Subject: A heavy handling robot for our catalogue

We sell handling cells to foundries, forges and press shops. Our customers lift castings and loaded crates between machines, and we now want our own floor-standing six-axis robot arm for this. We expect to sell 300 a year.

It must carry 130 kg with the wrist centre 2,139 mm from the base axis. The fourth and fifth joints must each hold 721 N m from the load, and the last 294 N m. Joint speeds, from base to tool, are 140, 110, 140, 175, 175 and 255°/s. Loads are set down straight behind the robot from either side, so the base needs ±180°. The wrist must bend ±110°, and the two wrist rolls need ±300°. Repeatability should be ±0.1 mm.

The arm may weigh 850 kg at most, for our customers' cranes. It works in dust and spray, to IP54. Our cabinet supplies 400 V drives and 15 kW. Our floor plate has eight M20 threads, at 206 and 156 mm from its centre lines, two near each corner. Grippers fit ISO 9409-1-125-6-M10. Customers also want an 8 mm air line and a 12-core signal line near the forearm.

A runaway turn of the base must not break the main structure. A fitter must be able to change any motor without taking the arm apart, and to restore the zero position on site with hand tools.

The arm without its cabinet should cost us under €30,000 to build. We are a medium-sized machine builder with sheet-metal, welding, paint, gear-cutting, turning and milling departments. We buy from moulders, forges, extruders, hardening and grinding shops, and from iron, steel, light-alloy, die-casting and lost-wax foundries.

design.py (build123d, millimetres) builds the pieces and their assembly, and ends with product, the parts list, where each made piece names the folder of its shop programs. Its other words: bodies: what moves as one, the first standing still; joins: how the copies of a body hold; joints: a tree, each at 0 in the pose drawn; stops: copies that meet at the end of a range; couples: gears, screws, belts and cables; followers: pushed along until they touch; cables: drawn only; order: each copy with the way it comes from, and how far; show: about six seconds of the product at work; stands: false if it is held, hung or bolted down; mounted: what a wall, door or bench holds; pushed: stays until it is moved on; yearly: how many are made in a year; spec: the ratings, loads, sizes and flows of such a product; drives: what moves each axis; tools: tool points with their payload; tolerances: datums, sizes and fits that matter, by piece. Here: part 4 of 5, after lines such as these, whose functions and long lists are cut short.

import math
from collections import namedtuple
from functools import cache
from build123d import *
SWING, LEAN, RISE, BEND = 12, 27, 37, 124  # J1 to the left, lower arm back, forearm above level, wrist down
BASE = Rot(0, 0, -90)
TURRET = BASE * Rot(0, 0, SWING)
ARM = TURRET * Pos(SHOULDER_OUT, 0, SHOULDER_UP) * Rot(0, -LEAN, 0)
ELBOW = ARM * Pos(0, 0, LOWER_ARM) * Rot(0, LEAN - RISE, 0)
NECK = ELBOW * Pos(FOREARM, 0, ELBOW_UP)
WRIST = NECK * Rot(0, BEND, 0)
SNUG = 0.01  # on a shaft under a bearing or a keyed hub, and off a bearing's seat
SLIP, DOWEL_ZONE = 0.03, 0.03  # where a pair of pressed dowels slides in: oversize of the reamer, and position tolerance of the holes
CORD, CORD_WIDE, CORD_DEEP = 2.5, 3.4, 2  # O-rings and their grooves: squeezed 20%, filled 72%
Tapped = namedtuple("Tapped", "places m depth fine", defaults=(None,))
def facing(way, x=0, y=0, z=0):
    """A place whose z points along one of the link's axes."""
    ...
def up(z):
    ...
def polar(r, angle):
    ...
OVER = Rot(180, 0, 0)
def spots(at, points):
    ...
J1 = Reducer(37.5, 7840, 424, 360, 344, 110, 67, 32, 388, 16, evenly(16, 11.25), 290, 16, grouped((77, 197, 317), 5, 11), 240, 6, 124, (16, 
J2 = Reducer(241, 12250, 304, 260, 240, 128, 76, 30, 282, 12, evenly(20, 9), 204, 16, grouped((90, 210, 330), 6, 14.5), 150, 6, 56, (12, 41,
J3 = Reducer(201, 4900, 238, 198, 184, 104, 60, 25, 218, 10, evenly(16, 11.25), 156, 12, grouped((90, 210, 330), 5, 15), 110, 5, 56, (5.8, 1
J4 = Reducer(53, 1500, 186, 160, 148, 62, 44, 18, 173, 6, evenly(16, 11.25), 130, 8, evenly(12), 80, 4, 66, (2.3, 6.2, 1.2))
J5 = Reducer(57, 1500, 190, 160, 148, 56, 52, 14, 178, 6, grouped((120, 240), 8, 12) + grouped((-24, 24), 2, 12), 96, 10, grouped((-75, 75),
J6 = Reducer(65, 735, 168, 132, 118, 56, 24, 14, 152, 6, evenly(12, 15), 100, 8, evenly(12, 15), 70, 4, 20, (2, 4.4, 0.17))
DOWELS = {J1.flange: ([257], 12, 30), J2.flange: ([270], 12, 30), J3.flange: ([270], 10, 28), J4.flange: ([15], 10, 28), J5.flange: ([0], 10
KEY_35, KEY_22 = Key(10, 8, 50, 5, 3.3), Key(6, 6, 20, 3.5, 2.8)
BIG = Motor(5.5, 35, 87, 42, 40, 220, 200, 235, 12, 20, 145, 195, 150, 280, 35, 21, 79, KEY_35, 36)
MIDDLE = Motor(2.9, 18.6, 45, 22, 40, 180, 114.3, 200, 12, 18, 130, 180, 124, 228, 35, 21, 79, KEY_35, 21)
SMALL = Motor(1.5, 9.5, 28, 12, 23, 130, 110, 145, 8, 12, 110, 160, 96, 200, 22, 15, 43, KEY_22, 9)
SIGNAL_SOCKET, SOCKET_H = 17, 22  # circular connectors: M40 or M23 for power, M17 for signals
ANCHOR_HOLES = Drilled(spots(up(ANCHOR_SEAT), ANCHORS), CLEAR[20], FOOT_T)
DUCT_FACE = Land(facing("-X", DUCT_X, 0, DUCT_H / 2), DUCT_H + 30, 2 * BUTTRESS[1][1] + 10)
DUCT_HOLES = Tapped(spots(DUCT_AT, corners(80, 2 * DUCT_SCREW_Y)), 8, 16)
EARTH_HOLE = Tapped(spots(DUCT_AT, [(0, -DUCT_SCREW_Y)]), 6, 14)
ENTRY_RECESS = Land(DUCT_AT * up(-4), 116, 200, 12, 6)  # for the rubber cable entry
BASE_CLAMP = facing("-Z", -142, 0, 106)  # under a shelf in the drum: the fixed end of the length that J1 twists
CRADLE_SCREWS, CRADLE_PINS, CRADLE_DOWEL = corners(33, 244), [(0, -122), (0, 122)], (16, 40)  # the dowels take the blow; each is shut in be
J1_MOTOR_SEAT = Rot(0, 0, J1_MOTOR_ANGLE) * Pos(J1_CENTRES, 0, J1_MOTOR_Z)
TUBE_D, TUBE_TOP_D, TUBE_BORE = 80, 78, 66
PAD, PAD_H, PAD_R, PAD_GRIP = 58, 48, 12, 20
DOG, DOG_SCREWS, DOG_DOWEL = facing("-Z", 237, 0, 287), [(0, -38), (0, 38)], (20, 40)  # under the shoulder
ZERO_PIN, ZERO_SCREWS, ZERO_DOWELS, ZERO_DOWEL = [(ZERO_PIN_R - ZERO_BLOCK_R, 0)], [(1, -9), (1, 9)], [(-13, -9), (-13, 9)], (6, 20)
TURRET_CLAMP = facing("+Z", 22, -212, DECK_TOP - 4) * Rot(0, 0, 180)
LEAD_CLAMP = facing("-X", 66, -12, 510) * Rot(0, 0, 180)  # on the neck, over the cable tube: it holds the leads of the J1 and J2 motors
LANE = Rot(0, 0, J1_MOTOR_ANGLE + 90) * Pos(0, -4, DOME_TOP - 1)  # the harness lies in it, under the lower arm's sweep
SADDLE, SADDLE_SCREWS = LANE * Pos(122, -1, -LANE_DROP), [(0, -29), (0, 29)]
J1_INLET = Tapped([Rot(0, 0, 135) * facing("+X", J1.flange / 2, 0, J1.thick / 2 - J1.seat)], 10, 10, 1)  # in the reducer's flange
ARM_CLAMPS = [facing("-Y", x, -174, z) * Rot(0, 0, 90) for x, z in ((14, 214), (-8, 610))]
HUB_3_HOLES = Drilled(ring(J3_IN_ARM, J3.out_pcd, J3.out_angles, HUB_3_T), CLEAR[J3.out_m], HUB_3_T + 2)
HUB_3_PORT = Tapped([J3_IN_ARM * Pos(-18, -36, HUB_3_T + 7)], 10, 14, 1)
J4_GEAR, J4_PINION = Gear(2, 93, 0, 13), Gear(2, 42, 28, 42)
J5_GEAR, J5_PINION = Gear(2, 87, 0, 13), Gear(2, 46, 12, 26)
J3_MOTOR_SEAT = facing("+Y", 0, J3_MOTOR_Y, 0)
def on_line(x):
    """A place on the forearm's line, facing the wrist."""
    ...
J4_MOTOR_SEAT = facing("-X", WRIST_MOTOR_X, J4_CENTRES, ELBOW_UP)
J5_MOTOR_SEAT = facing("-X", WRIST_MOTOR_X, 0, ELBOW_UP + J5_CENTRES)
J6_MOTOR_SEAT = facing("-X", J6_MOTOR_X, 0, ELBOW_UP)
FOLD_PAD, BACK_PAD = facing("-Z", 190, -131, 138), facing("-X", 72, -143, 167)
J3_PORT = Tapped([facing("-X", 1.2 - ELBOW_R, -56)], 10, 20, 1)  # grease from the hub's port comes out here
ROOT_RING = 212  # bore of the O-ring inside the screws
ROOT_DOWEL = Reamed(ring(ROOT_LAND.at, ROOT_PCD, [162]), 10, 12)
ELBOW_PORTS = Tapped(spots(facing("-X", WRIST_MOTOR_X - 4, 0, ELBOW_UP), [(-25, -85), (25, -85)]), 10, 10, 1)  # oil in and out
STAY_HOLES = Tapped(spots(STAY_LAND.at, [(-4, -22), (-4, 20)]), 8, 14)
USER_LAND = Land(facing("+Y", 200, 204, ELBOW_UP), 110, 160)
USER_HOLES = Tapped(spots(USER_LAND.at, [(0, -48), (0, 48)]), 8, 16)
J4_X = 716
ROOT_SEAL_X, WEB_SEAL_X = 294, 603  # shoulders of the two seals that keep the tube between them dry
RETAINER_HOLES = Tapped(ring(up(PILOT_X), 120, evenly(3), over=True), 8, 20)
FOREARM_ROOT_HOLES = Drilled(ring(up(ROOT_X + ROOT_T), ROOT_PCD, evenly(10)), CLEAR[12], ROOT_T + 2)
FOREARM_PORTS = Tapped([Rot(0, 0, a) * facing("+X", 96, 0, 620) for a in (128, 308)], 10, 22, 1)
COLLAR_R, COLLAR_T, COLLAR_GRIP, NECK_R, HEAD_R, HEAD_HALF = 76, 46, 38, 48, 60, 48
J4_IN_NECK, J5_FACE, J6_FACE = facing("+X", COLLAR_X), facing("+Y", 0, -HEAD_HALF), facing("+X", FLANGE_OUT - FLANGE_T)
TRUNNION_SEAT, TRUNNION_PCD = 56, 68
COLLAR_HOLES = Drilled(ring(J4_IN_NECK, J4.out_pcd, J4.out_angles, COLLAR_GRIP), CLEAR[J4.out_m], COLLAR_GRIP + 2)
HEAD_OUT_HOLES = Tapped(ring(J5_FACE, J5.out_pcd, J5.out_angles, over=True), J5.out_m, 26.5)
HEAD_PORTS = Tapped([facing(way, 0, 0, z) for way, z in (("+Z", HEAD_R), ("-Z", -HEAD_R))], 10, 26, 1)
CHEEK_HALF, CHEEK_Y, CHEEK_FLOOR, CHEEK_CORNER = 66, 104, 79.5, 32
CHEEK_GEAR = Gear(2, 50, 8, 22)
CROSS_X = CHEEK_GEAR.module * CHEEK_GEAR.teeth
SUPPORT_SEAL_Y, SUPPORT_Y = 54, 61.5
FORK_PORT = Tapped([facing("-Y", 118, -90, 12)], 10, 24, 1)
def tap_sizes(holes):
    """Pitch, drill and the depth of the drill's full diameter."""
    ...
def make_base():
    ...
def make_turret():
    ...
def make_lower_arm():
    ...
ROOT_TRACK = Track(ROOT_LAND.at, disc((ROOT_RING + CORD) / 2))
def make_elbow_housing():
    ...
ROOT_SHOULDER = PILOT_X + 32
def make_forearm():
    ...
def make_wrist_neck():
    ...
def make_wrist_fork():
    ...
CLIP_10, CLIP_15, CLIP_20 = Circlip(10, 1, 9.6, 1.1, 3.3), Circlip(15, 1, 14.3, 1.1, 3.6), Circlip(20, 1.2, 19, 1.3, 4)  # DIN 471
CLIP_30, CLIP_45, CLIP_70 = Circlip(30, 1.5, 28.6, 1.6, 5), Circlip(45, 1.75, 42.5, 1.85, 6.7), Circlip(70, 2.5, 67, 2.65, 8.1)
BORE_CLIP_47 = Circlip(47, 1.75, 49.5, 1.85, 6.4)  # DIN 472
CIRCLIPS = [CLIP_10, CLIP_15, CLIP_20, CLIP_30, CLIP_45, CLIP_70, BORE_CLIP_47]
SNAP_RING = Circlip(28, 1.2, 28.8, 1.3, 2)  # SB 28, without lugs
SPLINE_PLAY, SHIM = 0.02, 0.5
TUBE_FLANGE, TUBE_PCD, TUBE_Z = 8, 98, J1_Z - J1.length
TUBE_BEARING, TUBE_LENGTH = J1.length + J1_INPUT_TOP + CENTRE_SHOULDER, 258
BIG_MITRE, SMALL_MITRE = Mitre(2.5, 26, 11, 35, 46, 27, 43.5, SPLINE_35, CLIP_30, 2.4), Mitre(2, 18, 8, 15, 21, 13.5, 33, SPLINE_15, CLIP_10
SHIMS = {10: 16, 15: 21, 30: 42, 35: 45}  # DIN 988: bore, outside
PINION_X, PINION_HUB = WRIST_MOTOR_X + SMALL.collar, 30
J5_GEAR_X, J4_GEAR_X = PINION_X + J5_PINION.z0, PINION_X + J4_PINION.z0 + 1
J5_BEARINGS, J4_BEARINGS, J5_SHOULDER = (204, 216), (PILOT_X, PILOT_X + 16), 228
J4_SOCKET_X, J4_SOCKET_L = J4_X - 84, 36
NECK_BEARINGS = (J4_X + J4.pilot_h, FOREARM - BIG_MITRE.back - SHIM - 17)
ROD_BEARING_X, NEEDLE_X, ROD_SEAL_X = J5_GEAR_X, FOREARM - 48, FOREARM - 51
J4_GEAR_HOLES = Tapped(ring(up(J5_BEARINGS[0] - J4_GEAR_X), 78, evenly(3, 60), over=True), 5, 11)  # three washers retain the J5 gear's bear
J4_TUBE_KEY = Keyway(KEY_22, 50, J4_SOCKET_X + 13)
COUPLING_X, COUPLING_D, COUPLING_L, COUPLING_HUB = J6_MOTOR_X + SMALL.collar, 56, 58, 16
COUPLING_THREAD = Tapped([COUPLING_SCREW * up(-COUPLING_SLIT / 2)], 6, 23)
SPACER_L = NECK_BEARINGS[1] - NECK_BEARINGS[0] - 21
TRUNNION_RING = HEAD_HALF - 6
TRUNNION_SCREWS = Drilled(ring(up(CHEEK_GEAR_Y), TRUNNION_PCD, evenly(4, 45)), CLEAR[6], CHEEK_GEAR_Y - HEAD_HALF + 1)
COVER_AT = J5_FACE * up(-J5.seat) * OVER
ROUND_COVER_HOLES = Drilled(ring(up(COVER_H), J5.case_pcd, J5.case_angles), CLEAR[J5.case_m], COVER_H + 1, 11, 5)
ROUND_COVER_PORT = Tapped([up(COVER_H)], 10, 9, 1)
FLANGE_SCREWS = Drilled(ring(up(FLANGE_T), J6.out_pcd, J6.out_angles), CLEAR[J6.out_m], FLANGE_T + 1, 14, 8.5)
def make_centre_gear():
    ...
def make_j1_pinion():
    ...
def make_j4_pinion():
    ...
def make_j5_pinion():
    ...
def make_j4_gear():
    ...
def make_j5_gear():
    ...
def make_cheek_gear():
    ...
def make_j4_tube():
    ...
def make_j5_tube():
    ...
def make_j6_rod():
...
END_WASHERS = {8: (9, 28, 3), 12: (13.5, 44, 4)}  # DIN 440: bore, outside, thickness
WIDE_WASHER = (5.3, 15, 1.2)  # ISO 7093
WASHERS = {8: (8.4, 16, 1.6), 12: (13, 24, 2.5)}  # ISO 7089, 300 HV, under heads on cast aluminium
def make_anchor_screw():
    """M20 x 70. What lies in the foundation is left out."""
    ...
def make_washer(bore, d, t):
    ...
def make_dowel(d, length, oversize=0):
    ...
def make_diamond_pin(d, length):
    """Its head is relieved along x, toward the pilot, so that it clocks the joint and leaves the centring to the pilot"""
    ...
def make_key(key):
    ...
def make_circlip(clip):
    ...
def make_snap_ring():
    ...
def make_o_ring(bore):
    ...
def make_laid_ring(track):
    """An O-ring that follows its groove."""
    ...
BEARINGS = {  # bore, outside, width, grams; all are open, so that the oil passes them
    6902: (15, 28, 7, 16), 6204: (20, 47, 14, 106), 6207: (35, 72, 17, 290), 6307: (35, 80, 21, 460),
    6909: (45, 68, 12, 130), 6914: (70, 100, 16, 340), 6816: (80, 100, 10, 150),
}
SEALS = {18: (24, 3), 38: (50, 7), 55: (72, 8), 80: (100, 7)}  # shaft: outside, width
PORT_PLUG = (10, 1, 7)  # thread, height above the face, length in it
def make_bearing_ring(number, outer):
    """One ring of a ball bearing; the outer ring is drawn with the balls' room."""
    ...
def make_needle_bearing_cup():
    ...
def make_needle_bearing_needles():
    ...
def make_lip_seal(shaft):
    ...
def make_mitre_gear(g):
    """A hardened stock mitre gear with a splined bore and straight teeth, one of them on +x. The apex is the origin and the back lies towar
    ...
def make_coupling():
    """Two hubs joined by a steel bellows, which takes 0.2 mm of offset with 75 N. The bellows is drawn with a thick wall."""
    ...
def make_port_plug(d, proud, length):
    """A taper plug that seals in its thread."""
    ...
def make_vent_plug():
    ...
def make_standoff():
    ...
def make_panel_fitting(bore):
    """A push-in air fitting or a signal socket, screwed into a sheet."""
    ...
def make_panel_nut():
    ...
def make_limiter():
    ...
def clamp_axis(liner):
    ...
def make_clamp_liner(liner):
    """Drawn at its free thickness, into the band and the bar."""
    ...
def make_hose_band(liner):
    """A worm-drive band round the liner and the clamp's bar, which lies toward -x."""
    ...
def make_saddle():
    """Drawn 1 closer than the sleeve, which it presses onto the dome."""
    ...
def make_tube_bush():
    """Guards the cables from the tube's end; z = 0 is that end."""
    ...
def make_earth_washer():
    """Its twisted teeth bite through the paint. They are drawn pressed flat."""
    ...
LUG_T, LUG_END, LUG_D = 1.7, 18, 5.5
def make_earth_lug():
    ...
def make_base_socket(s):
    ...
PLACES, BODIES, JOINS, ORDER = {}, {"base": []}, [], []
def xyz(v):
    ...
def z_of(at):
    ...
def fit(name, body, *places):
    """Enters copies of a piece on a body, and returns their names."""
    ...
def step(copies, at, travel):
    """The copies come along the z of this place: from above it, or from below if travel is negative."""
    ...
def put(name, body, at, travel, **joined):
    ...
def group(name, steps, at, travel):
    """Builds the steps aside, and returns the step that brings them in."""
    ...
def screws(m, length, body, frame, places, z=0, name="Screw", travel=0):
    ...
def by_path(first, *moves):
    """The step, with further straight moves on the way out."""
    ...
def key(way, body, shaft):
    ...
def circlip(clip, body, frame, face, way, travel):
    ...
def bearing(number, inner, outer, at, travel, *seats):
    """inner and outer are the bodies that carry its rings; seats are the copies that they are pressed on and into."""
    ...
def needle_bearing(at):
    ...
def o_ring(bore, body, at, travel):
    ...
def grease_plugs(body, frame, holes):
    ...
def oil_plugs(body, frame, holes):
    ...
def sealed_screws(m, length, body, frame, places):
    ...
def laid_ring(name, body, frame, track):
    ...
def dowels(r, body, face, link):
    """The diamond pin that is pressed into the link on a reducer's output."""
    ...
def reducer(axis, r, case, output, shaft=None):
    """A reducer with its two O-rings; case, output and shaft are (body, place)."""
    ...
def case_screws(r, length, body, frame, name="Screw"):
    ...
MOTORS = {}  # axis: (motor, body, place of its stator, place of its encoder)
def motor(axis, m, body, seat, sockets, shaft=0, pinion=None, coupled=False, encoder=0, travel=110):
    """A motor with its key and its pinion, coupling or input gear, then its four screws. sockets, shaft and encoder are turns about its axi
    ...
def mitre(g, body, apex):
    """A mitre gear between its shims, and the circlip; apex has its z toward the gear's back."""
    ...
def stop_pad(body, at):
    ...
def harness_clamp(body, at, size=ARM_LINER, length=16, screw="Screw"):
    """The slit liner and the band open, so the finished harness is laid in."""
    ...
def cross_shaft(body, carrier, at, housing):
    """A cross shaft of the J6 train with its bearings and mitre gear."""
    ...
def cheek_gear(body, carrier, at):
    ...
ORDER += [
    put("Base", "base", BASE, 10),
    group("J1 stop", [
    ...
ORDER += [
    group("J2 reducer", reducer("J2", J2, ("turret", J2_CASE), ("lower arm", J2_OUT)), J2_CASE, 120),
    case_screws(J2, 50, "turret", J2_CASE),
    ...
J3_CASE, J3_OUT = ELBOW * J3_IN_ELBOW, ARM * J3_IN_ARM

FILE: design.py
ORDER += [
    group("elbow", [
        put("Elbow housing", "upper arm", ELBOW, 10),
        group("J3 reducer", reducer("J3", J3, ("upper arm", J3_CASE), ("lower arm", J3_OUT)), J3_CASE, 100),
        case_screws(J3, 40, "upper arm", J3_CASE),
        *motor("J3", MIDDLE, "upper arm", ELBOW * J3_MOTOR_SEAT, 180, travel=250),
        *stop_pad("upper arm", ELBOW * FOLD_PAD),
        *stop_pad("upper arm", ELBOW * BACK_PAD),
        *oil_plugs("upper arm", ELBOW, ELBOW_PORTS),
        grease_plugs("upper arm", ELBOW, J3_PORT),
        o_ring(ROOT_RING, "upper arm", ELBOW * ROOT_TRACK.at * up(CORD / 2 - CORD_DEEP), 10),
        put("Dowel 10x20", "upper arm", ELBOW * ROOT_DOWEL.places[0] * up(-10), 14, press="Elbow housing"),
    ], J3_CASE, -120),
    screws(12, 40, "lower arm", ARM, HUB_3_HOLES.places),
    grease_plugs("lower arm", ARM, HUB_3_PORT),
]

# The forearm with its gears, then the neck with J4 and the three shafts.
# The elbow's gear case is one oil bath and the wrist, from the forearm's web on, another; each room has its filler and drain.
LINE, TOWARD_ELBOW = ELBOW * on_line(0), NECK * facing("-X")
J4_CASE, J4_OUT = ELBOW * on_line(J4_X), NECK * J4_IN_NECK
ORDER += [
    group("forearm", [
        put("Forearm", "upper arm", LINE, 10),
        put("Shaft seal 55", "upper arm", LINE * up(ROOT_SEAL_X) * OVER, 70, press="Forearm"),
        put("Shaft seal 55", "upper arm", LINE * up(WEB_SEAL_X), 80, press="Forearm"),
        group("J4 gear", [
            put("J4 gear", "J4 tube", LINE * up(J4_GEAR_X), 10),
            *[bearing(6914, "J4 tube", "upper arm", LINE * up(x), 45, "J4 gear-1", "Forearm-1") for x in J4_BEARINGS],
            circlip(CLIP_70, "J4 tube", LINE, ROOT_SHOULDER, 1, 10),
            group("J5 gear", [
                put("J5 gear", "J5 tube", LINE * up(J5_GEAR_X), 10),
                *[bearing(6909, "J5 tube", "J4 tube", LINE * up(x), 35, "J5 gear-1", "J4 gear-1") for x in J5_BEARINGS],
                circlip(CLIP_45, "J5 tube", LINE, J5_SHOULDER, 1, 10),
            ], LINE, -40),
            step(fit("Wide washer 5", "J4 tube", *[LINE * up(J4_GEAR_X) * at for at in J4_GEAR_HOLES.places]), LINE, -30),
            screws(5, 10, "J4 tube", LINE * up(J4_GEAR_X), J4_GEAR_HOLES.places, WIDE_WASHER[2], travel=40),
        ], LINE, -45),
        step(fit("End washer 8", "upper arm", *[LINE * at for at in RETAINER_HOLES.places]), LINE, -65),
        screws(8, 20, "upper arm", LINE, RETAINER_HOLES.places, END_WASHERS[8][2], travel=80),
        *oil_plugs("upper arm", LINE, FOREARM_PORTS),
    ], LINE, 80),
    step(fit("Washer 12", "upper arm", *[LINE * at for at in FOREARM_ROOT_HOLES.places]), LINE, 8),
    screws(12, 35, "upper arm", LINE, FOREARM_ROOT_HOLES.places, WASHERS[12][2]),
    group("neck", [
        put("Wrist neck", "neck", NECK, 10),
        *dowels(J4, "neck", J4_OUT, "Wrist neck"),
        group("J5 tube", [
            put("J5 tube", "J5 tube", LINE, 10),
            put("Shaft seal 18", "J5 tube", LINE * up(ROD_SEAL_X), 35, press="J5 tube"),
            needle_bearing(LINE * up(NEEDLE_X)),
            bearing(6307, "J5 tube", "neck", LINE * up(NECK_BEARINGS[0]), 200, "J5 tube-1", "Wrist neck-1"),
            put("Neck spacer", "J5 tube", LINE * up(NECK_BEARINGS[1] - SPACER_L), 180),
            bearing(6207, "J5 tube", "neck", LINE * up(NECK_BEARINGS[1]), 50, "J5 tube-1", "Wrist neck-1"),
            *mitre(BIG_MITRE, "J5 tube", TOWARD_ELBOW),
            group("J6 rod", [
                put("J6 rod", "J6 rotor", LINE, 10),
                bearing(6902, "J6 rotor", "J5 tube", LINE * up(ROD_BEARING_X), -40, "J6 rod-1", "J5 tube-1"),
                circlip(CLIP_15, "J6 rotor", LINE, ROD_BEARING_X, -1, 30),
            ], LINE, -740),
            circlip(SNAP_RING, "J5 tube", LINE, ROD_BEARING_X, -1, 30),
            *mitre(SMALL_MITRE, "J6 rotor", TOWARD_ELBOW),
        ], LINE, -220),
        group("J4 reducer", [
            *reducer("J4", J4, ("upper arm", J4_CASE), ("neck", J4_OUT), ("J4 tube", J4_CASE)),
            put("Shaft seal 38", "J4 tube", LINE * up(J4_SOCKET_X + J4_SOCKET_L) * OVER, 40, press="J4 reducer input"),
            group("J4 tube", [put("J4 tube", "J4 tube", LINE, 10, glue="J4 reducer input"), key(J4_TUBE_KEY, "J4 tube", LINE)], LINE, -30),  # retaining compound seals the socket
        ], LINE, -600),
        *[by_path(first, (NECK * at).position - (J4_OUT * up(COLLAR_GRIP)).position) for at in COLLAR_HOLES.places
          for first in (put("Washer 8", "neck", NECK * at, 10), screws(8, 55, "neck", NECK, [at], WASHERS[8][2]))],
        *oil_plugs("neck", NECK, HEAD_PORTS),
    ], LINE, 530),
    case_screws(J4, 30, "upper arm", J4_CASE, "Painted screw"),
    *motor("J4", SMALL, "upper arm", ELBOW * J4_MOTOR_SEAT, -90, 90 / J4_PINION.teeth - 90, PINION_HUB),
    *motor("J5", SMALL, "upper arm", ELBOW * J5_MOTOR_SEAT, -90, 180 / J5_PINION.teeth, PINION_HUB),
    *motor("J6", SMALL, "upper arm", ELBOW * J6_MOTOR_SEAT, 90, coupled=True, encoder=-90),  # its encoder's socket points up, away from the lower arm at the back stop
    put("Harness stay", "upper arm", ELBOW * STAY_AT, 20),
    screws(8, 20, "upper arm", ELBOW, STAY_HOLES.places, STAY_T),
    *harness_clamp("upper arm", ELBOW * STAY_AT * STAY_CLAMP, length=CLAMP_T + STAY_T, screw="Painted screw"),
    put("User bracket", "upper arm", ELBOW, 20) | {"from": xyz(z_of(ELBOW * USER_LAND.at))},
    screws(8, 16, "upper arm", ELBOW, USER_HOLES.places, USER_T),
    put("Air fitting", "upper arm", ELBOW * USER_PORTS.places[0], 25),
    put("User socket", "upper arm", ELBOW * USER_PORTS.places[1], 25),
    *[put("Panel nut", "upper arm", ELBOW * at * up(-USER_T) * OVER, 20) for at in USER_PORTS.places],
]

# The fork, J5 and J6
GEAR_TURN = BEND + 180 / CHEEK_GEAR.teeth  # brings the second cheek gear into mesh
FIRST_CROSS, SECOND_CROSS = NECK * facing("+Y"), WRIST * facing("+Y", CROSS_X) * Rot(0, 0, GEAR_TURN)
J5_OUT, J6_CASE = NECK * J5_FACE, WRIST * J6_FACE
J6_IN, GEAR_COVER_AT = J6_CASE * Rot(0, 0, -GEAR_TURN), WRIST * facing("+Y", 0, CHEEK_Y)

ORDER += [
    put("Wrist fork", "fork", WRIST, 220) | {"from": xyz(z_of(J6_CASE))},
    *dowels(J5, "neck", J5_OUT, "Wrist neck"),  # with a clamp, through the fork's two bores
    put("Shaft seal 80", "fork", FIRST_CROSS * up(SUPPORT_SEAL_Y), 60, press="Wrist fork"),
    group("trunnion", [
        put("Trunnion", "neck", FIRST_CROSS, 10),
        bearing(6816, "neck", "fork", FIRST_CROSS * up(SUPPORT_Y), -45, "Trunnion-1", "Wrist fork-1"),
        o_ring(TRUNNION_SEAT - 2 * CORD_DEEP, "neck", FIRST_CROSS * up(TRUNNION_RING), -15),
    ], FIRST_CROSS, 80),
    *sealed_screws(6, 35, "neck", FIRST_CROSS, TRUNNION_SCREWS.places),
    cross_shaft("first cross shaft", "neck", FIRST_CROSS, "Trunnion-1"),
    *cheek_gear("first cross shaft", "neck", FIRST_CROSS),
    cross_shaft("second cross shaft", "fork", SECOND_CROSS, "Wrist fork-1"),
    *cheek_gear("second cross shaft", "fork", SECOND_CROSS),
    group("gear cover", [put("Gear cover", "fork", GEAR_COVER_AT, 20), laid_ring("Cover O-ring", "fork", GEAR_COVER_AT, COVER_TRACK)], GEAR_COVER_AT, 20),
    screws(5, 16, "fork", GEAR_COVER_AT, GEAR_COVER_HOLES.places, -GEAR_COVER_HOLES.sunk),
    group("J5 reducer", [
        *reducer("J5", J5, ("fork", WRIST * J5_FACE), ("neck", J5_OUT), ("J5 input", J5_OUT)),
        *mitre(BIG_MITRE, "J5 input", NECK * facing("-Y")),
    ], J5_OUT, -110),
    screws(10, 50, "neck", NECK, HEAD_OUT_HOLES.places, THROUGH_GRIP[J5.flange], travel=90),
    o_ring(case_ring(J5)[0], "fork", WRIST * J5_FACE * up(COVER_RING), -15),
    put("Round cover", "fork", WRIST * COVER_AT, 30),
    screws(6, 40, "fork", WRIST * COVER_AT, ROUND_COVER_HOLES.places, -ROUND_COVER_HOLES.sunk),
    *oil_plugs("fork", WRIST * COVER_AT, ROUND_COVER_PORT),
    group("J6 reducer", [
        *reducer("J6", J6, ("fork", J6_CASE), ("flange", J6_CASE), ("J6 input", J6_IN)),
        *mitre(SMALL_MITRE, "J6 input", J6_IN * up(J6_APEX)),
    ], J6_CASE, 80),
    case_screws(J6, 25, "fork", J6_CASE, "Painted screw"),
    group("tool flange", [put("Tool flange", "flange", J6_CASE, 15), *dowels(J6, "flange", J6_CASE, "Tool flange")], J6_CASE, 20),
    screws(8, 25, "flange", J6_CASE, FLANGE_SCREWS.places, -FLANGE_SCREWS.sunk),
    *oil_plugs("fork", WRIST, FORK_PORT),
    *oil_plugs("fork", GEAR_COVER_AT, GEAR_COVER_PORTS),
]

# Plugs, the connector box and the anchors
ANGLED_PLUGS = {"J3": "Angled power plug", "J6": "Angled power plug 23"}  # these leads stay close to the elbow
PLUGS = {}  # (axis, 0 for power or 1 for the encoder): (body, place of the plug's cable end)
for axis, (m, body, stator, cap) in MOTORS.items():
    for k, (name, d, socket) in enumerate(((f"Power plug {m.socket}", m.socket, stator * power_socket(m)), ("Encoder plug", SIGNAL_SOCKET, cap * signal_socket(m)))):
        seat, angled = socket * up(SOCKET_H), k == 0 and axis in ANGLED_PLUGS
        ORDER.append(put(ANGLED_PLUGS[axis] if angled else name, body, seat, 14))
        PLUGS[axis, k] = body, (seat * ANGLED_AT if angled else seat) * up(PLUG_L[d])
PLATE_FACE, BOARD = BASE * PLATE_AT * up(PLATE_T), BASE * BOARD_AT
STANDOFFS = spots(BOARD * up(-STANDOFF_L), BOARD_SCREWS)
EARTH_SEAT = BASE * EARTH_HOLE.places[0] * up(BOX_T)
EARTH_LUG = EARTH_SEAT * up(EARTH_WASHER[2]) * Rot(0, 0, 90)
ORDER += [
    put("Cable entry", "base", BASE * ENTRY_RECESS.at, 20),
    group("box", [
        put("Box frame", "base", BASE, 10),
        *[put("Box side", "base", BASE * facing("-Y", 0, y), travel, weld="Box frame") for y, travel in ((SIDE_T - BOX_HALF, 10), (BOX_HALF, -10))],
        *[put("Standoff", "base", at, -14, press="Box frame") for at in STANDOFFS],
    ], BASE * DUCT_FACE.at, 20),
    by_path(screws(8, 16, "base", BASE, DUCT_HOLES.places, BOX_T), (0, 0, BOX_TOP)),
    put("Earth washer", "base", EARTH_SEAT, 10),
    put("Earth lug", "base", EARTH_LUG, 10),
    screws(6, 16, "base", EARTH_LUG, [up(LUG_T)]),
    put("Battery board", "base", BOARD, 160),
    screws(3, 6, "base", BOARD, spots(up(BOARD_T), BOARD_SCREWS), travel=160),
    group("connector plate", [put("Connector plate", "base", BASE * PLATE_AT, 20), laid_ring("Plate O-ring", "base", BASE * PLATE_AT, PLATE_TRACK)], PLATE_FACE, 20),
    *sealed_screws(5, 12, "base", PLATE_FACE, spots(Location(), PLATE_SCREWS)),
    *[put(name, "base", PLATE_FACE * Pos(0, s.y), 20) for name, s in SOCKETS.items()],
    screws(4, 10, "base", BASE * PLATE_AT, PLATE_THREADS[0].places, SOCKET_FLANGE),
    put("Air fitting", "base", PLATE_FACE * Pos(*AIR_AT), 25),
    put("Earth washer", "base", PLATE_FACE * Pos(*EARTH_AT), 10),
    screws(6, 8, "base", PLATE_FACE, [Pos(*EARTH_AT, EARTH_WASHER[2])]),
    group("hood", [put("Box hood", "base", BASE, 10), put("Hood gasket", "base", BASE * up(HOOD_TOP - HOOD_T - GASKET_T), -160, glue="Box hood")], BASE, 160),
    *[screws(6, 8, "base", BASE, HOOD_PLACES[k:k + len(HOOD_SCREWS)], HOOD_T) for k in (0, len(HOOD_SCREWS))],
]
for at in ANCHOR_HOLES.places:
    outward = z_of(BASE * facing("+Y")) * at.position.Y
    ORDER += [by_path(put("Anchor washer", "base", BASE * at, 10), outward), by_path(put("Anchor screw", "base", BASE * at * up(ANCHOR_WASHER[2]), 72), outward)]


def copies(name, piece):
    return [at * piece for at in PLACES[name]]


# ---------------------------------------------------------------- the harness
def way(body, frame, point, heading, across=(0, 1, 0)):
    """A station of the harness. across turns the lanes that lie side by side in it."""
    z = Vector(heading).normalized()
    return body, frame * Plane(point, Vector(across) - z * z.dot(Vector(across)), z).location


def through_clamp(body, at, sense, liner=ARM_LINER):
    """The stations at both ends of a clamp's liner."""
    return [(body, at * Plane(clamp_axis(liner).position, (0, 0, 1), (sense, 0, 0)).location * up(end * LINER_L / 2)) for end in (-1, 1)]


def cable(d, finish, *legs):
    """Each leg is a lane and the stations that the cable passes in it."""
    return {"d": d, "finish": finish, "through": [[body, xyz((at * Pos(*lane)).position), xyz(z_of(at))] for lane, stations in legs for body, at in stations]}


def on_turret(point, heading, across=(0, 1, 0)):
    return way("turret", TURRET, point, heading, across)


def on_j1_motor(point, heading):
    return way("turret", TURRET * J1_MOTOR_SEAT, point, heading, (0.3, 0.2, 1))


def on_elbow(point, heading, across=(0, 1, 0)):
    return way("upper arm", ELBOW, point, heading, across)


def into_plug(axis, kind):
    body, at = PLUGS[axis, kind]
    return body, at * OVER


# The cables go down through J1 from above; their contacts are clicked into the base's sockets afterwards.
# A line is (axis, 0) for power or (axis, 1) for the encoder; the user's are air and signals. Its lanes are (r, angle), packed as the clamps press them.
MIDDLE_LANE = (0, 0)
BUNDLE_LANES = {  # all 14, through the base and J1
    ("J2", 0): (11.6, 0), ("J2", 1): (17.6, 48), ("J1", 1): (17.6, 312), ("J1", 0): (14.6, 122), ("J3", 0): (4.9, 185), ("J4", 0): (16.1, 76), ("J5", 0): (16.1, 165),
    ("J6", 0): (16.1, 201), ("J3", 1): (7.7, 82), ("J4", 1): (17.6, 230), ("J5", 1): (11.6, 244), ("J6", 1): (17.6, 290), ("user", 0): (17.1, 265), ("user", 1): (10.2, 284),
}
TURRET_LANES = {("J2", 0): (6.5, 70), ("J1", 0): (9.5, 250), ("J2", 1): (12.5, 186), ("J1", 1): (12.5, 314)}
SLEEVE_LANES = {  # the ten that go on to the elbow
    ("J3", 0): (0, 0), ("J4", 0): (11.3, 40), ("J3", 1): (12.7, 81), ("J5", 0): (11.3, 122), ("J6", 0): (11.3, 174),
    ("J4", 1): (12.7, 215), ("user", 0): (12.2, 250), ("user", 1): (12.2, 288), ("J5", 1): (12.7, 324), ("J6", 1): (12.7, 357),
}
THROUGH_BASE = [
    *(way("base", BASE * BASE_CLAMP, clamp_axis(BASE_LINER).position + (x, 0, 0), (1, 0, 0), (0, 0, -1)) for x in (-LINER_L / 2, CLAMP_W)),
    on_turret((0, 0, TUBE_Z - 6), (0, 0, 1), (-1, 0, 0)),
    on_turret((5, -3, TUBE_Z + TUBE_LENGTH - 16), (0, 0, 1), (1, 0, 0)),
]
UP_THE_NECK = through_clamp("turret", TURRET * LEAD_CLAMP, -1)
OVER_DOME = [  # beside the lower arm's sweep while it arches, then low and behind the rear stop pad
    way("turret", TURRET * LANE, (44, -7, 34), (1, -0.2, 0), (0, -1, 2)),
    way("turret", TURRET * SADDLE, (0, 0, TIGHT_SLEEVE_D / 2), (1, 0, 0), (0, -1, 0)),
]
OFF_DOME = on_turret((-122, -136, 399), (0.4, -0.84, -0.35), (-1, 0, 0))
ON_DECK, ON_STAY = through_clamp("turret", TURRET * TURRET_CLAMP, -1), through_clamp("upper arm", ELBOW * STAY_AT * STAY_CLAMP, 1)
LOW_ON_ARM, HIGH_ON_ARM = (through_clamp("lower arm", ARM * at, 1) for at in ARM_CLAMPS)
SLEEVES = [  # the wide sleeve runs from clamp to clamp
    [OFF_DOME, ON_DECK[0]],
    [ON_DECK[1], on_turret((265, -320, 468), (0.5, 0, 0.87), (-1, 0, 1)), LOW_ON_ARM[0]],  # the loop for J2
    [LOW_ON_ARM[1], HIGH_ON_ARM[0]],
    [HIGH_ON_ARM[1], way("lower arm", ARM, (-4, -296, 813), (-0.02, -0.1, 1), (0, -1, 0)), on_elbow((70, -274, 146), (0.3, 0.3, 0.9), (0, -1, 0)), ON_STAY[0]],  # the loop for J3
]
OVER_MOTOR = [ON_STAY[1], on_elbow((138, -116, 458), (-0.05, 0.76, 0.65), (0, -0.6, 0.8)), on_elbow((120, -20, 486), (-0.15, 1, 0), (0, 0, 1))]  # behind the gear case, to the left
TO_ELBOW = [*OVER_DOME, *(station for sleeve in SLEEVES for station in sleeve), *OVER_MOTOR]
LEADS = {  # axis: the last stations of the power and the encoder cable
    "J1": ([on_turret((-10, -12, 586), (-1, -0.1, 0)), on_turret((-86, -34, 520), (-0.6, -0.1, -0.8)), on_turret((-240, -26, 446), (-1, 0, 0)), on_turret((-292, -26, 490), (0, 0, 1))], [on_turret((-10, -26, 584), (-1, -0.1, 0)), on_turret((-150, -34, 500), (-1, 0, 0)), on_j1_motor((-14, 162, 182), (0.55, 0, 0.85))]),
    "J2": ([on_turret((34, 40, 660), (0, 0.75, 0.65)), on_turret((18, 140, 700), (-0.4, 0.9, -0.05)), on_turret((-18, 204, 628), (0, 0, -1))], [on_turret((60, 60, 610), (0.1, 1, 0.1)), on_turret((70, 270, 580), (0.3, 1, -0.2))]),
    "J3": ([on_elbow((40, 70, 474), (-1, 0.25, -0.2)), on_elbow((-132, 83, 300), (-0.3, 0, -1))], [on_elbow((40, 86, 470), (-1, 0.25, -0.2)), on_elbow((-130, 130, 290), (-0.3, 0.2, -1)), on_elbow((-168, 180, 30), (0, 0, -1))]),
    "J4": ([on_elbow((96, 220, 452), (-0.1, 0.9, -0.4)), on_elbow((72, 346, 300), (0, 0, -1))], [on_elbow((40, 200, 450), (-0.4, 0.8, -0.4)), on_elbow((-24, 290, 290), (0, 0, -1))]),
    "J5": ([on_elbow((84, 150, 474), (-0.15, 1, -0.1)), on_elbow((72, 208, 428), (0, 0, -1))], [on_elbow((20, 110, 464), (-0.6, 0.7, -0.2)), on_elbow((-24, 154, 418), (-0.1, 0, -1))]),
    "J6": ([on_elbow((66, 28, 480), (-1, 0, 0)), on_elbow((18, -50, 474), (-0.2, -1, -0.2))], [on_elbow((60, 36, 490), (-1, 0, 0)), on_elbow((-40, 14, 478), (-0.9, -0.2, -0.3))]),
}


def behind_socket(name, across=0, along=0):
    return "base", PLATE_FACE * Pos(across, SOCKETS[name].y + along, -16) * OVER


def from_box(start, hole):
    """From a socket through a hole of the rubber cable entry."""
    return MIDDLE_LANE, [start, *[("base", BASE * ENTRY_RECESS.at * Pos(*ENTRY_HOLES[hole][1:], z) * OVER) for z in (ENTRY_T + 10, -6)]]


def lanes(line):
    """The way of a line from the base's clamp to the last clamp before its motor, or to the end of the sleeve."""
    onward = (polar(*TURRET_LANES[line]), UP_THE_NECK) if line in TURRET_LANES else (polar(*SLEEVE_LANES[line]), TO_ELBOW)
    return (polar(*BUNDLE_LANES[line]), THROUGH_BASE), onward


def harness():
    cables, count = [cable(SLEEVE_D, "aluminium", (MIDDLE_LANE, sleeve)) for sleeve in SLEEVES], len(LEADS)
    cables += [cable(TIGHT_SLEEVE_D, "aluminium", (MIDDLE_LANE, sleeve)) for sleeve in ([*OVER_DOME, OFF_DOME], OVER_MOTOR)]
    for k, (axis, power) in enumerate(POWER_CABLES.items()):
        starts = from_box(behind_socket("Power socket", 6, 16 * k - 36), k), from_box(behind_socket("Signal socket", -8, 8 * k - 20), count + 2 + k)
        for kind, d in enumerate((power, ENCODER_CABLE)):
            cables.append(cable(d, "black rubber", starts[kind], *lanes((axis, kind)), (MIDDLE_LANE, [*LEADS[axis][kind], into_plug(axis, kind)])))
    starts = [from_box(("base", PLATE_FACE * Pos(*AIR_AT, -18) * OVER), count), from_box(behind_socket("Signal socket", 8), count + 1)]
    for k, (start, port, finish) in enumerate(zip(starts, USER_PORTS.places, ("blue plastic", "black rubber"))):  # the user's air and signals
        end = [on_elbow((112, port.position.Y - 24, 440), (0.1, 0.6, -0.8)), ("upper arm", ELBOW * port * up(-18))]
        cables.append(cable(USER_CABLE, finish, start, *lanes(("user", k)), (MIDDLE_LANE, end)))
    backup = [way("base", BOARD, (*BOARD_PLUG, 9), (0, 0, 1)), ("base", behind_socket("Signal socket", 8, -16)[1] * OVER)]
    earth = [behind_socket("Power socket", -10, -46), ("base", EARTH_LUG * facing("-X", LUG_END, 0, LUG_D / 2))]
    return cables + [cable(4, "red plastic", (MIDDLE_LANE, backup)), cable(5, "green plastic", (MIDDLE_LANE, earth))]

if __name__ == "__main__":
    assembly = Compound(children=[
        *copies("Base", make_base()),  # Base
        *copies("Cable tube", make_cable_tube()),  # Cable tube
        *copies("Centre gear", make_centre_gear()),  # Centre gear
        *copies("Turret", make_turret()),  # Turret
        *copies("J1 pinion", make_j1_pinion()),  # J1 pinion
        *copies("Stop dog", make_stop_dog()),  # Stop dog
        *copies("Stop cradle", make_stop_cradle()),  # Stop cradle
        *copies("Stop slider", make_stop_slider()),  # Stop slider
        *copies("Crush tube", make_crush_tube()),  # Crush tube
        *copies("Zeroing block", make_zeroing_block()),  # Zeroing block
        *copies("Stop pad", make_stop_pad()),  # Stop pad
        *copies("Harness clamp", make_harness_clamp()),  # Harness clamp
        *copies("Lower arm", make_lower_arm()),  # Lower arm
        *copies("Elbow housing", make_elbow_housing()),  # Elbow housing
        *copies("Wrist neck", make_wrist_neck()),  # Wrist neck
        *copies("J5 tube", make_j5_tube()),  # J5 tube
        *copies("Neck spacer", make_neck_spacer()),  # Neck spacer
        *copies("J6 rod", make_j6_rod()),  # J6 rod
        *copies("J4 tube", make_j4_tube()),  # J4 tube
        *copies("Forearm", make_forearm()),  # Forearm
        *copies("J4 gear", make_j4_gear()),  # J4 gear
        *copies("J5 gear", make_j5_gear()),  # J5 gear
        *copies("J4 pinion", make_j4_pinion()),  # J4 pinion
        *copies("J5 pinion", make_j5_pinion()),  # J5 pinion
        *copies("Harness stay", make_harness_stay()),  # Harness stay
        *copies("User bracket", make_user_bracket()),  # User bracket
        *copies("Wrist fork", make_wrist_fork()),  # Wrist fork
        *copies("Trunnion", make_trunnion()),  # Trunnion
        *copies("Cross shaft", make_cross_shaft()),  # Cross shaft
        *copies("Cheek gear", make_cheek_gear()),  # Cheek gear
        *copies("Gear cover", make_gear_cover()),  # Gear cover
        *copies("Round cover", make_round_cover()),  # Round cover
        *copies("Tool flange", make_tool_flange()),  # Tool flange
        *copies("Cable entry", make_cable_entry()),  # Cable entry
        *copies("Box frame", make_box_frame()),  # Box frame
        *copies("Box side", make_box_side()),  # Box side
        *copies("Battery board", make_battery_board()),  # Battery board
        *copies("Connector plate", make_connector_plate()),  # Connector plate
        *copies("Box hood", make_box_hood()),  # Box hood
        *copies("Hood gasket", make_hood_gasket()),  # Hood gasket
        *copies("J1 reducer case", make_reducer_case(J1)),  # J1 reducer case
        *copies("J1 reducer input", make_reducer_input(J1)),  # J1 reducer input
        *copies("J1 reducer output", make_reducer_output(J1)),  # J1 reducer output
        *copies("J2 reducer case", make_reducer_case(J2)),  # J2 reducer case
        *copies("J2 reducer input", make_input_gear(J2, BIG)),  # J2 reducer input
        *copies("J2 reducer output", make_reducer_output(J2)),  # J2 reducer output
        *copies("J3 reducer case", make_reducer_case(J3)),  # J3 reducer case
        *copies("J3 reducer input", make_input_gear(J3, MIDDLE)),  # J3 reducer input
        *copies("J3 reducer output", make_reducer_output(J3)),  # J3 reducer output
        *copies("J4 reducer case", make_reducer_case(J4)),  # J4 reducer case
        *copies("J4 reducer input", make_reducer_input(J4)),  # J4 reducer input
        *copies("J4 reducer output", make_reducer_output(J4)),  # J4 reducer output
        *copies("J5 reducer case", make_reducer_case(J5)),  # J5 reducer case
        *copies("J5 reducer input", make_reducer_input(J5)),  # J5 reducer input
        *copies("J5 reducer output", make_reducer_output(J5)),  # J5 reducer output
        *copies("J6 reducer case", make_reducer_case(J6)),  # J6 reducer case
        *copies("J6 reducer input", make_reducer_input(J6)),  # J6 reducer input
        *copies("J6 reducer output", make_reducer_output(J6)),  # J6 reducer output
        *copies("Motor 130 brake", make_motor_brake(SMALL)),  # Motor 130 brake
        *copies("Motor 130 encoder", make_motor_encoder(SMALL)),  # Motor 130 encoder
        *copies("Motor 130 rotor", make_motor_rotor(SMALL)),  # Motor 130 rotor
        *copies("Motor 130 stator", make_motor_stator(SMALL)),  # Motor 130 stator
        *copies("Motor 180 brake", make_motor_brake(MIDDLE)),  # Motor 180 brake
        *copies("Motor 180 encoder", make_motor_encoder(MIDDLE)),  # Motor 180 encoder
        *copies("Motor 180 rotor", make_motor_rotor(MIDDLE)),  # Motor 180 rotor
        *copies("Motor 180 stator", make_motor_stator(MIDDLE)),  # Motor 180 stator
        *copies("Motor 220 brake", make_motor_brake(BIG)),  # Motor 220 brake
        *copies("Motor 220 encoder", make_motor_encoder(BIG)),  # Motor 220 encoder
        *copies("Motor 220 rotor", make_motor_rotor(BIG)),  # Motor 220 rotor
        *copies("Motor 220 stator", make_motor_stator(BIG)),  # Motor 220 stator
        *copies("Air fitting", make_panel_fitting(8)),  # Air fitting
        *copies("Anchor screw", make_anchor_screw()),  # Anchor screw
        *copies("Anchor washer", make_washer(*ANCHOR_WASHER)),  # Anchor washer
        *copies("Angled power plug", make_angled_plug(MIDDLE.socket)),  # Angled power plug
        *copies("Angled power plug 23", make_angled_plug(SMALL.socket)),  # Angled power plug 23
        *copies("Bearing 6204 inner", make_bearing_ring(6204, False)),  # Bearing 6204 inner
        *copies("Bearing 6204 outer", make_bearing_ring(6204, True)),  # Bearing 6204 outer
        *copies("Bearing 6207 inner", make_bearing_ring(6207, False)),  # Bearing 6207 inner
        *copies("Bearing 6207 outer", make_bearing_ring(6207, True)),  # Bearing 6207 outer
        *copies("Bearing 6307 inner", make_bearing_ring(6307, False)),  # Bearing 6307 inner
        *copies("Bearing 6307 outer", make_bearing_ring(6307, True)),  # Bearing 6307 outer
        *copies("Bearing 6816 inner", make_bearing_ring(6816, False)),  # Bearing 6816 inner
        *copies("Bearing 6816 outer", make_bearing_ring(6816, True)),  # Bearing 6816 outer
        *copies("Bearing 6902 inner", make_bearing_ring(6902, False)),  # Bearing 6902 inner
        *copies("Bearing 6902 outer", make_bearing_ring(6902, True)),  # Bearing 6902 outer
        *copies("Bearing 6909 inner", make_bearing_ring(6909, False)),  # Bearing 6909 inner
        *copies("Bearing 6909 outer", make_bearing_ring(6909, True)),  # Bearing 6909 outer
        *copies("Bearing 6914 inner", make_bearing_ring(6914, False)),  # Bearing 6914 inner
        *copies("Bearing 6914 outer", make_bearing_ring(6914, True)),  # Bearing 6914 outer
        *copies("Bonded seal 5", make_washer(*BONDED_SEALS[5])),  # Bonded seal 5
        *copies("Bonded seal 6", make_washer(*BONDED_SEALS[6])),  # Bonded seal 6
        *copies("Bundle liner", make_clamp_liner(BASE_LINER)),  # Bundle liner
        *copies("Clamp liner", make_clamp_liner(ARM_LINER)),  # Clamp liner
        *copies("Coupling", make_coupling()),  # Coupling
        *copies("Cover O-ring", make_laid_ring(COVER_TRACK)),  # Cover O-ring
        *copies("Earth lug", make_earth_lug()),  # Earth lug
        *copies("Earth washer", make_earth_washer()),  # Earth washer
        *copies("Encoder plug", make_plug(SIGNAL_SOCKET)),  # Encoder plug
        *copies("Grease plug", make_port_plug(*PORT_PLUG)),  # Grease plug
        *copies("Harness saddle", make_saddle()),  # Harness saddle
        *copies("Hose band 40", make_hose_band(BASE_LINER)),  # Hose band 40
        *copies("Hose band 50", make_hose_band(ARM_LINER)),  # Hose band 50
        *copies("Mitre gear 18", make_mitre_gear(SMALL_MITRE)),  # Mitre gear 18
        *copies("Mitre gear 26", make_mitre_gear(BIG_MITRE)),  # Mitre gear 26
        *copies("Needle bearing cup", make_needle_bearing_cup()),  # Needle bearing cup
        *copies("Needle bearing needles", make_needle_bearing_needles()),  # Needle bearing needles
        *copies("Oil plug", make_port_plug(*PORT_PLUG)),  # Oil plug
        *copies("Pad sleeve", make_limiter()),  # Pad sleeve
        *copies("Panel nut", make_panel_nut()),  # Panel nut
        *copies("Plate O-ring", make_laid_ring(PLATE_TRACK)),  # Plate O-ring
        *copies("Power plug 23", make_plug(SMALL.socket)),  # Power plug 23
        *copies("Power plug 40", make_plug(BIG.socket)),  # Power plug 40
        *copies("Power socket", make_base_socket(SOCKETS["Power socket"])),  # Power socket
        *copies("Shaft seal 18", make_lip_seal(18)),  # Shaft seal 18
        *copies("Shaft seal 38", make_lip_seal(38)),  # Shaft seal 38
        *copies("Shaft seal 55", make_lip_seal(55)),  # Shaft seal 55
        *copies("Shaft seal 80", make_lip_seal(80)),  # Shaft seal 80
        *copies("Shim 10", make_washer(10, SHIMS[10], SHIM)),  # Shim 10
        *copies("Shim 15", make_washer(15, SHIMS[15], SHIM)),  # Shim 15
        *copies("Shim 30", make_washer(30, SHIMS[30], SHIM)),  # Shim 30
        *copies("Shim 35", make_washer(35, SHIMS[35], SHIM)),  # Shim 35
        *copies("Signal socket", make_base_socket(SOCKETS["Signal socket"])),  # Signal socket
        *copies("Standoff", make_standoff()),  # Standoff
        *copies("Tube bush", make_tube_bush()),  # Tube bush
        *copies("User socket", make_panel_fitting(5)),  # User socket
        *copies("Vent plug", make_vent_plug()),  # Vent plug
        *copies("Washer 8", make_washer(*WASHERS[8])),  # Washer 8
        *copies("Washer 12", make_washer(*WASHERS[12])),  # Washer 12
        *copies("Wide washer 5", make_washer(*WIDE_WASHER)),  # Wide washer 5
        *copies("Bore circlip 28", make_snap_ring()),  # Bore circlip 28
        *copies("Bore circlip 47", make_circlip(BORE_CLIP_47)),  # Bore circlip 47
        *copies("Dowel 6x20", make_dowel(*ZERO_DOWEL)),  # Dowel 6x20
        *copies("Dowel 8x24", make_diamond_pin(8, 24)),  # Dowel 8x24
        *copies("Dowel 10x20", make_dowel(10, 20)),  # Dowel 10x20
        *copies("Dowel 10x28", make_diamond_pin(10, 28)),  # Dowel 10x28
        *copies("Dowel 12x30", make_diamond_pin(12, 30)),  # Dowel 12x30
        *copies("Dowel 16x40", make_dowel(*CRADLE_DOWEL, SNUG)),  # Dowel 16x40
        *copies("Dowel 20x40", make_dowel(*DOG_DOWEL, SNUG)),  # Dowel 20x40
        *copies("End washer 8", make_washer(*END_WASHERS[8])),  # End washer 8
        *copies("End washer 12", make_washer(*END_WASHERS[12])),  # End washer 12
        *copies("Key 6x20", make_key(KEY_22)),  # Key 6x20
        *copies("Key 10x50", make_key(KEY_35)),  # Key 10x50
        *copies("Shaft circlip 10", make_circlip(CLIP_10)),  # Shaft circlip 10
        *copies("Shaft circlip 15", make_circlip(CLIP_15)),  # Shaft circlip 15
        *copies("Shaft circlip 20", make_circlip(CLIP_20)),  # Shaft circlip 20

        *copies("Shaft circlip 30", make_circlip(CLIP_30)),  # Shaft circlip 30
        *copies("Shaft circlip 45", make_circlip(CLIP_45)),  # Shaft circlip 45
        *copies("Shaft circlip 70", make_circlip(CLIP_70)),  # Shaft circlip 70
        *copies("O-ring 52", make_o_ring(52)),  # O-ring 52
        *copies("O-ring 74", make_o_ring(74)),  # O-ring 74
        *copies("O-ring 76", make_o_ring(76)),  # O-ring 76
        *copies("O-ring 80", make_o_ring(80)),  # O-ring 80
        *copies("O-ring 90", make_o_ring(90)),  # O-ring 90
        *copies("O-ring 110", make_o_ring(110)),  # O-ring 110
        *copies("O-ring 113", make_o_ring(113)),  # O-ring 113
        *copies("O-ring 117.3", make_o_ring(117.3)),  # O-ring 117.3
        *copies("O-ring 120", make_o_ring(120)),  # O-ring 120
        *copies("O-ring 128", make_o_ring(128)),  # O-ring 128
        *copies("O-ring 156", make_o_ring(156)),  # O-ring 156
        *copies("O-ring 160", make_o_ring(160)),  # O-ring 160
        *copies("O-ring 194", make_o_ring(194)),  # O-ring 194
        *copies("O-ring 203", make_o_ring(203)),  # O-ring 203
        *copies("O-ring 212", make_o_ring(212)),  # O-ring 212
        *copies("O-ring 250", make_o_ring(250)),  # O-ring 250
        *copies("O-ring 256", make_o_ring(256)),  # O-ring 256
        *copies("O-ring 356", make_o_ring(356)),  # O-ring 356
        *copies("Painted screw M6x25", make_screw(6, 25)),  # Painted screw M6x25
        *copies("Painted screw M6x30", make_screw(6, 30)),  # Painted screw M6x30
        *copies("Painted screw M8x12", make_screw(8, 12)),  # Painted screw M8x12
        *copies("Painted screw M16x55", make_screw(16, 55)),  # Painted screw M16x55
        *copies("Screw M3x6", make_screw(3, 6)),  # Screw M3x6
        *copies("Screw M4x10", make_screw(4, 10)),  # Screw M4x10
        *copies("Screw M5x10", make_screw(5, 10)),  # Screw M5x10
        *copies("Screw M5x12", make_screw(5, 12)),  # Screw M5x12
        *copies("Screw M5x16", make_screw(5, 16)),  # Screw M5x16
        *copies("Screw M6x8", make_screw(6, 8)),  # Screw M6x8
        *copies("Screw M6x10", make_screw(6, 10)),  # Screw M6x10
        *copies("Screw M6x16", make_screw(6, 16)),  # Screw M6x16
        *copies("Screw M6x20", make_screw(6, 20)),  # Screw M6x20
        *copies("Screw M6x35", make_screw(6, 35)),  # Screw M6x35
        *copies("Screw M6x40", make_screw(6, 40)),  # Screw M6x40
        *copies("Screw M8x16", make_screw(8, 16)),  # Screw M8x16
        *copies("Screw M8x20", make_screw(8, 20)),  # Screw M8x20
        *copies("Screw M8x25", make_screw(8, 25)),  # Screw M8x25
        *copies("Screw M8x55", make_screw(8, 55)),  # Screw M8x55
        *copies("Screw M8x60", make_screw(8, 60)),  # Screw M8x60
        *copies("Screw M10x35", make_screw(10, 35)),  # Screw M10x35
        *copies("Screw M10x40", make_screw(10, 40)),  # Screw M10x40
        *copies("Screw M10x50", make_screw(10, 50)),  # Screw M10x50
        *copies("Screw M12x25", make_screw(12, 25)),  # Screw M12x25
        *copies("Screw M12x35", make_screw(12, 35)),  # Screw M12x35
        *copies("Screw M12x40", make_screw(12, 40)),  # Screw M12x40
        *copies("Screw M12x50", make_screw(12, 50)),  # Screw M12x50
        *copies("Screw M16x55", make_screw(16, 55)),  # Screw M16x55
        *copies("Screw M16x70", make_screw(16, 70)),  # Screw M16x70
    ])


# ---------------------------------------------------------------- the product
IVORY, BLACK = "#ece8d5 paint", "black paint"
TEMPERED, SHEET = "alloy steel 42CrMo4", "steel DC01"  # the alloy steel is bought quenched and tempered, 28 to 32 HRC
MADE = [
    ("cast iron", IVORY, ["Base"]),
    ("ductile iron", IVORY, ["Turret", "Lower arm", "Elbow housing"]),
    ("aluminium A356", IVORY, ["Forearm", "Wrist neck", "Wrist fork"]),
    ("aluminium 6061-T6", IVORY, ["Round cover", "Gear cover"]),
    (TEMPERED, "steel", ["Centre gear", "J1 pinion", "J4 pinion", "J5 pinion", "J4 gear", "J5 gear", "Cheek gear", "J4 tube", "J5 tube", "Cross shaft"]),
    (TEMPERED, IVORY, ["Stop dog", "Stop cradle", "Stop slider"]),
    ("steel C45", "steel", ["Cable tube", "J6 rod", "Neck spacer", "Trunnion"]),
    ("steel C45", "blackened steel", ["Tool flange"]),
    ("mild steel S235", IVORY, ["Zeroing block", "Harness stay", "Box frame", "Box side", "Connector plate"]),
    (SHEET, IVORY, ["Box hood"]),
    ("mild steel S235", "zinc steel", ["Harness clamp", "Crush tube"]),
    (SHEET, BLACK, ["User bracket"]),
    ("TPU", "#e6d470 plastic", ["Stop pad"]),
    ("rubber EPDM", "black rubber", ["Cable entry"]),
    ("foam", "black rubber", ["Hood gasket"]),
    ("FR4", "green plastic", ["Battery board"]),
]
REDUCERS = {"J1": J1, "J2": J2, "J3": J3, "J4": J4, "J5": J5, "J6": J6}
PLUG_PITCH = {40: 1.5, 23: 1}
POWER_PLUGS = {"Power plug 40": ("circular", 40, 75, 420), "Angled power plug": ("angled circular", 40, 75, 520), "Power plug 23": ("circular", 23, 30, 160), "Angled power plug 23": ("angled circular", 23, 30, 200)}  # thread, amps, grams


def tapped(*sets):
    return [{"male": False, "d": holes.m, "pitch": tap_sizes(holes)[0], "from": xyz(at.position), "to": xyz((at * up(-holes.depth)).position)} for holes in sets if isinstance(holes, Tapped) for at in holes.places]


def thread(male, d, pitch, z0, z1, at=Location()):
    return [{"male": male, "d": d, "pitch": pitch, "from": xyz((at * up(z0)).position), "to": xyz((at * up(z1)).position)}]


def bought(name, finish="steel", material="steel", **more):
    return {"bought": name, "finish": finish, "material": material, **{k: v for k, v in more.items() if v}}


def piece_list():
    pieces = {name: {"folder": name.lower().replace(" ", "_"), "material": material, "finish": finish} for material, finish, names in MADE for name in names}
    for axis, r in REDUCERS.items():
        unit, holes = f"cycloidal reducer {r.flange} mm, ratio {r.ratio}, {r.most} N m in speeding up, with main bearings and lip seal", [J1_TUBE_HOLES] if r is J1 else []
        pieces[f"{axis} reducer case"] = bought(unit, IVORY, grams=round(1000 * r.kg[0]), threads=tapped(J1_INLET) if r is J1 else [])
        pieces[f"{axis} reducer output"] = bought(unit, "blackened steel", grams=round(1000 * r.kg[1]), threads=tapped(output_holes(r), *holes))
        pieces[f"{axis} reducer input"] = bought(unit, grams=round(1000 * r.kg[2]), threads=tapped(J1_INPUT_HOLES) if r is J1 else [])
    for m in (BIG, MIDDLE, SMALL):
        unit = f"AC servo motor 400 V {m.kw:g} kW, {m.rated:g} N m, 5000 rpm at most, {m.square} flange, with 24 V brake of {m.holds} N m, absolute encoder and a thermistor as thermal protector"
        pieces[f"Motor {m.square} stator"] = bought(unit, BLACK, grams=round(560 * m.kg), threads=thread(True, m.socket, PLUG_PITCH[m.socket], SOCKET_H, 6, power_socket(m)))
        pieces[f"Motor {m.square} rotor"] = bought(unit, grams=round(220 * m.kg), threads=tapped(end_hole(m)))
        pieces[f"Motor {m.square} brake"] = bought(unit, BLACK, grams=round(180 * m.kg))
        pieces[f"Motor {m.square} encoder"] = bought(unit, BLACK, "aluminium", grams=round(40 * m.kg), threads=thread(True, SIGNAL_SOCKET, 1, SOCKET_H, 6, signal_socket(m)))
    for number, (bore, outside, width, grams) in BEARINGS.items():
        for part, share in (("inner", 0.3), ("outer", 0.7)):
            pieces[f"Bearing {number} {part}"] = {"bought": f"BEARING {number}"} if number in (6204, 6902) else bought(f"deep-groove ball bearing {number}, {bore} x {outside} x {width}", grams=round(share * grams))
    for clip in CIRCLIPS:
        kind, standard = ("Bore", 472) if clip.groove > clip.d else ("Shaft", 471)
        pieces[f"{kind} circlip {clip.d}"] = bought(f"{kind.lower()} circlip DIN {standard} {clip.d} x {clip.thick:g}", "blackened steel", "spring steel", flexible=True)
    for k in (KEY_35, KEY_22):
        pieces[f"Key {k.b}x{k.length}"] = bought(f"parallel key DIN6885 A {k.b} x {k.h} x {k.length}, steel C45")
    for g in (BIG_MITRE, SMALL_MITRE):
        pieces[f"Mitre gear {g.teeth}"] = bought(f"mitre gear module {g.module:g}, {g.teeth} teeth, case hardened, splined bore {g.bore}")
    for shaft, (outside, width) in SEALS.items():
        pieces[f"Shaft seal {shaft}"] = bought(f"rotary shaft seal {shaft} x {outside} x {width}, type A, nbr", "black rubber", "rubber NBR")
    for name in PLACES:
        *kind, size = name.split()
        if kind in (["Screw"], ["Painted", "screw"]):
            pieces[name] = {"bought": f"ISO4762 {size}", "finish": IVORY if kind[0] == "Painted" else "blackened steel"}
        elif kind == ["O-ring"]:
            pieces[name] = {"bought": f"ORING {size}x{CORD}"}
        elif kind == ["Dowel"]:
            pieces[name] = {"bought": f"ISO2338 {size}"}
    return pieces | {
        **{f"End washer {m}": bought(f"large washer DIN440 M{m}, {d} x {t}") for m, (_, d, t) in END_WASHERS.items()},
        **{f"Bonded seal {m}": bought(f"bonded seal M{m}, {bore} x {d} x {t}, nitrile, 400 bar") for m, (bore, d, t) in BONDED_SEALS.items()},  # its lip is drawn as part of the ring
        **{name: bought(f"NBR O-ring {track.line.wire().length / math.pi - CORD:.0f} x {CORD}", "black rubber", "rubber NBR") for name, track in (("Cover O-ring", COVER_TRACK), ("Plate O-ring", PLATE_TRACK))},
        **{name: bought(f"{kind} power plug M{d}, 8 poles, keyed, {amps} A", BLACK, "zinc", grams=grams, threads=thread(False, d, PLUG_PITCH[d], -12, 0)) for name, (kind, d, amps, grams) in POWER_PLUGS.items()},
        **{name: bought(f"heavy-duty bulkhead socket {s.size} with modular insert and gasket, keyed", "grey paint", "aluminium", grams=s.grams) for name, s in SOCKETS.items()},
        "Pad sleeve": bought(f"flanged compression limiter M10, {LIMITER_D} x {PAD_GRIP + LIMITER_T}", "zinc steel"),
        **{size.name: bought(f"slit rubber cable sleeve {size.bore:g}, wall {size.wall}", "light grey plastic", "rubber EPDM") for size in (ARM_LINER, BASE_LINER)},
        **{f"Hose band {d}": bought(f"worm-drive hose clip DIN 3017, {d} to {d + 20}, {BAND_W} wide", "stainless steel", "stainless steel 304", flexible=True) for d in (ARM_LINER.band, BASE_LINER.band)},
        **{f"Shim {d}": bought(f"shim ring {d} x {outside} x {SHIM}, steel, DIN 988") for d, outside in SHIMS.items()},
        **{f"Needle bearing {part}": bought("drawn cup needle bearing HK1812, 18 x 24 x 12", grams=grams) for part, grams in (("cup", 7), ("needles", 6))},
        "Washer 8": {"bought": "ISO7089 M8", "finish": "blackened steel"},
        "Washer 12": {"bought": "ISO7089 M12", "finish": "zinc steel"},
        "Bore circlip 28": bought("snap ring for bores SB 28", "blackened steel", "spring steel", flexible=True),
        **{f"Dowel {d}x{length}": bought(f"hardened dowel pin ISO 8734, {d} m6 x {length}") for d, length in (CRADLE_DOWEL, DOG_DOWEL)},
        **{f"Dowel {d}x{length}": bought(f"diamond locating pin, hardened and ground, {d} x {length}, shank p6") for _, d, length in DOWELS.values()},
        "Wide washer 5": bought("large washer ISO 7093 M5, 5.3 x 15 x 1.2, 300 HV"),
        "Harness saddle": bought(f"two-hole pipe saddle {TIGHT_SLEEVE_D}", "zinc steel"),
        "Tube bush": bought(f"rubber cable bush for a {TUBE_BORE} bore", "black rubber", "rubber EPDM"),
        "Earth lug": bought("bare ring terminal 6 mm2, M6", "tin", "copper"),
        "Panel nut": bought("thin panel nut M12x1, hexagon 17, 4 thick, brass", "nickel", "brass", threads=thread(False, 12, 1, 0, 4)),
        "Anchor screw": bought("socket-head anchor screw, 20 mm, class 12.9, drawn down to the floor", "blackened steel"),
        "Anchor washer": {"bought": "ISO7089 M20", "finish": "blackened steel"},
        "Earth washer": bought("toothed lock washer DIN6797 A M6, 6.4 x 11 x 0.7", "zinc steel", "spring steel"),
        "Standoff": {"bought": f"STANDOFF M3x{STANDOFF_L}"},
        "Coupling": bought(f"metal bellows coupling 30 N m, {COUPLING_D} x {COUPLING_L}, keyed clamp hub {SMALL.shaft} H7 and splined bore 15", grams=450, threads=tapped(COUPLING_THREAD)),
        **{name: bought("taper plug M10x1, hexagon socket", "brass", "brass", threads=thread(True, 10, 1, 0, -PORT_PLUG[2])) for name in ("Grease plug", "Oil plug")},
        "Vent plug": bought("hexagon breather plug M16x1.5, taper thread", "blackened steel", threads=thread(True, 16, 1.5, 0, -14)),
        "Air fitting": bought("push-in bulkhead fitting M12x1, 8 mm tube, 10 bar", "nickel", "brass", grams=25, threads=thread(True, 12, 1, 0, -8)),
        "User socket": bought("signal socket M12x1, 12 poles, keyed", "nickel", "brass", grams=25, threads=thread(True, 12, 1, 0, -8)),
        "Encoder plug": bought("circular signal plug M17, 12 poles, keyed", BLACK, "zinc", grams=70, threads=thread(False, SIGNAL_SOCKET, 1, -12, 0)),
    }


def hinge(name, on, moves, at, travel=None):
    return {"name": name, "type": "hinge", "on": on, "moves": moves, "at": xyz(at.position), "axis": xyz(z_of(at)), **({"range": travel} if travel else {})}


def shaft(name, on, at):
    return hinge(name, on, name, at)


def reduction(follows, axis, sense, other):
    return {"follows": follows, "drive": axis, "ratio": sense * REDUCERS[axis].ratio, "between": [f"{axis} reducer input-1", f"{axis} reducer {other}-1"], "unit": True}


def mesh(follows, drive, ratio, *between):
    return {"follows": follows, "drive": drive, "ratio": ratio, "between": list(between)}


def drive(axis, copy, gearing, speed, **more):
    """The amplifier holds the peak to what the reducer bears."""
    m, r = MOTORS[axis][0], REDUCERS[axis]
    gain = gearing * r.ratio * EFFICIENCY
    return {"joint": axis, "by": [f"Motor {m.square} stator-{copy}", f"Motor {m.square} rotor-{copy}"], "rated": round(m.rated * gain), "peak": min(round(m.peak * gain), r.most), "speed": speed, "brake": True, **more}


def located(holes, zone=DOWEL_ZONE):
    return {"features": [{"at": xyz((at * up(-holes.depth / 2)).position), "d": holes.d, "position": zone} for at in holes.places]}


EFFICIENCY, PAYLOAD_KG, WRIST_TORQUES = 0.8, 130, {"J4": 721, "J5": 721, "J6": 294}
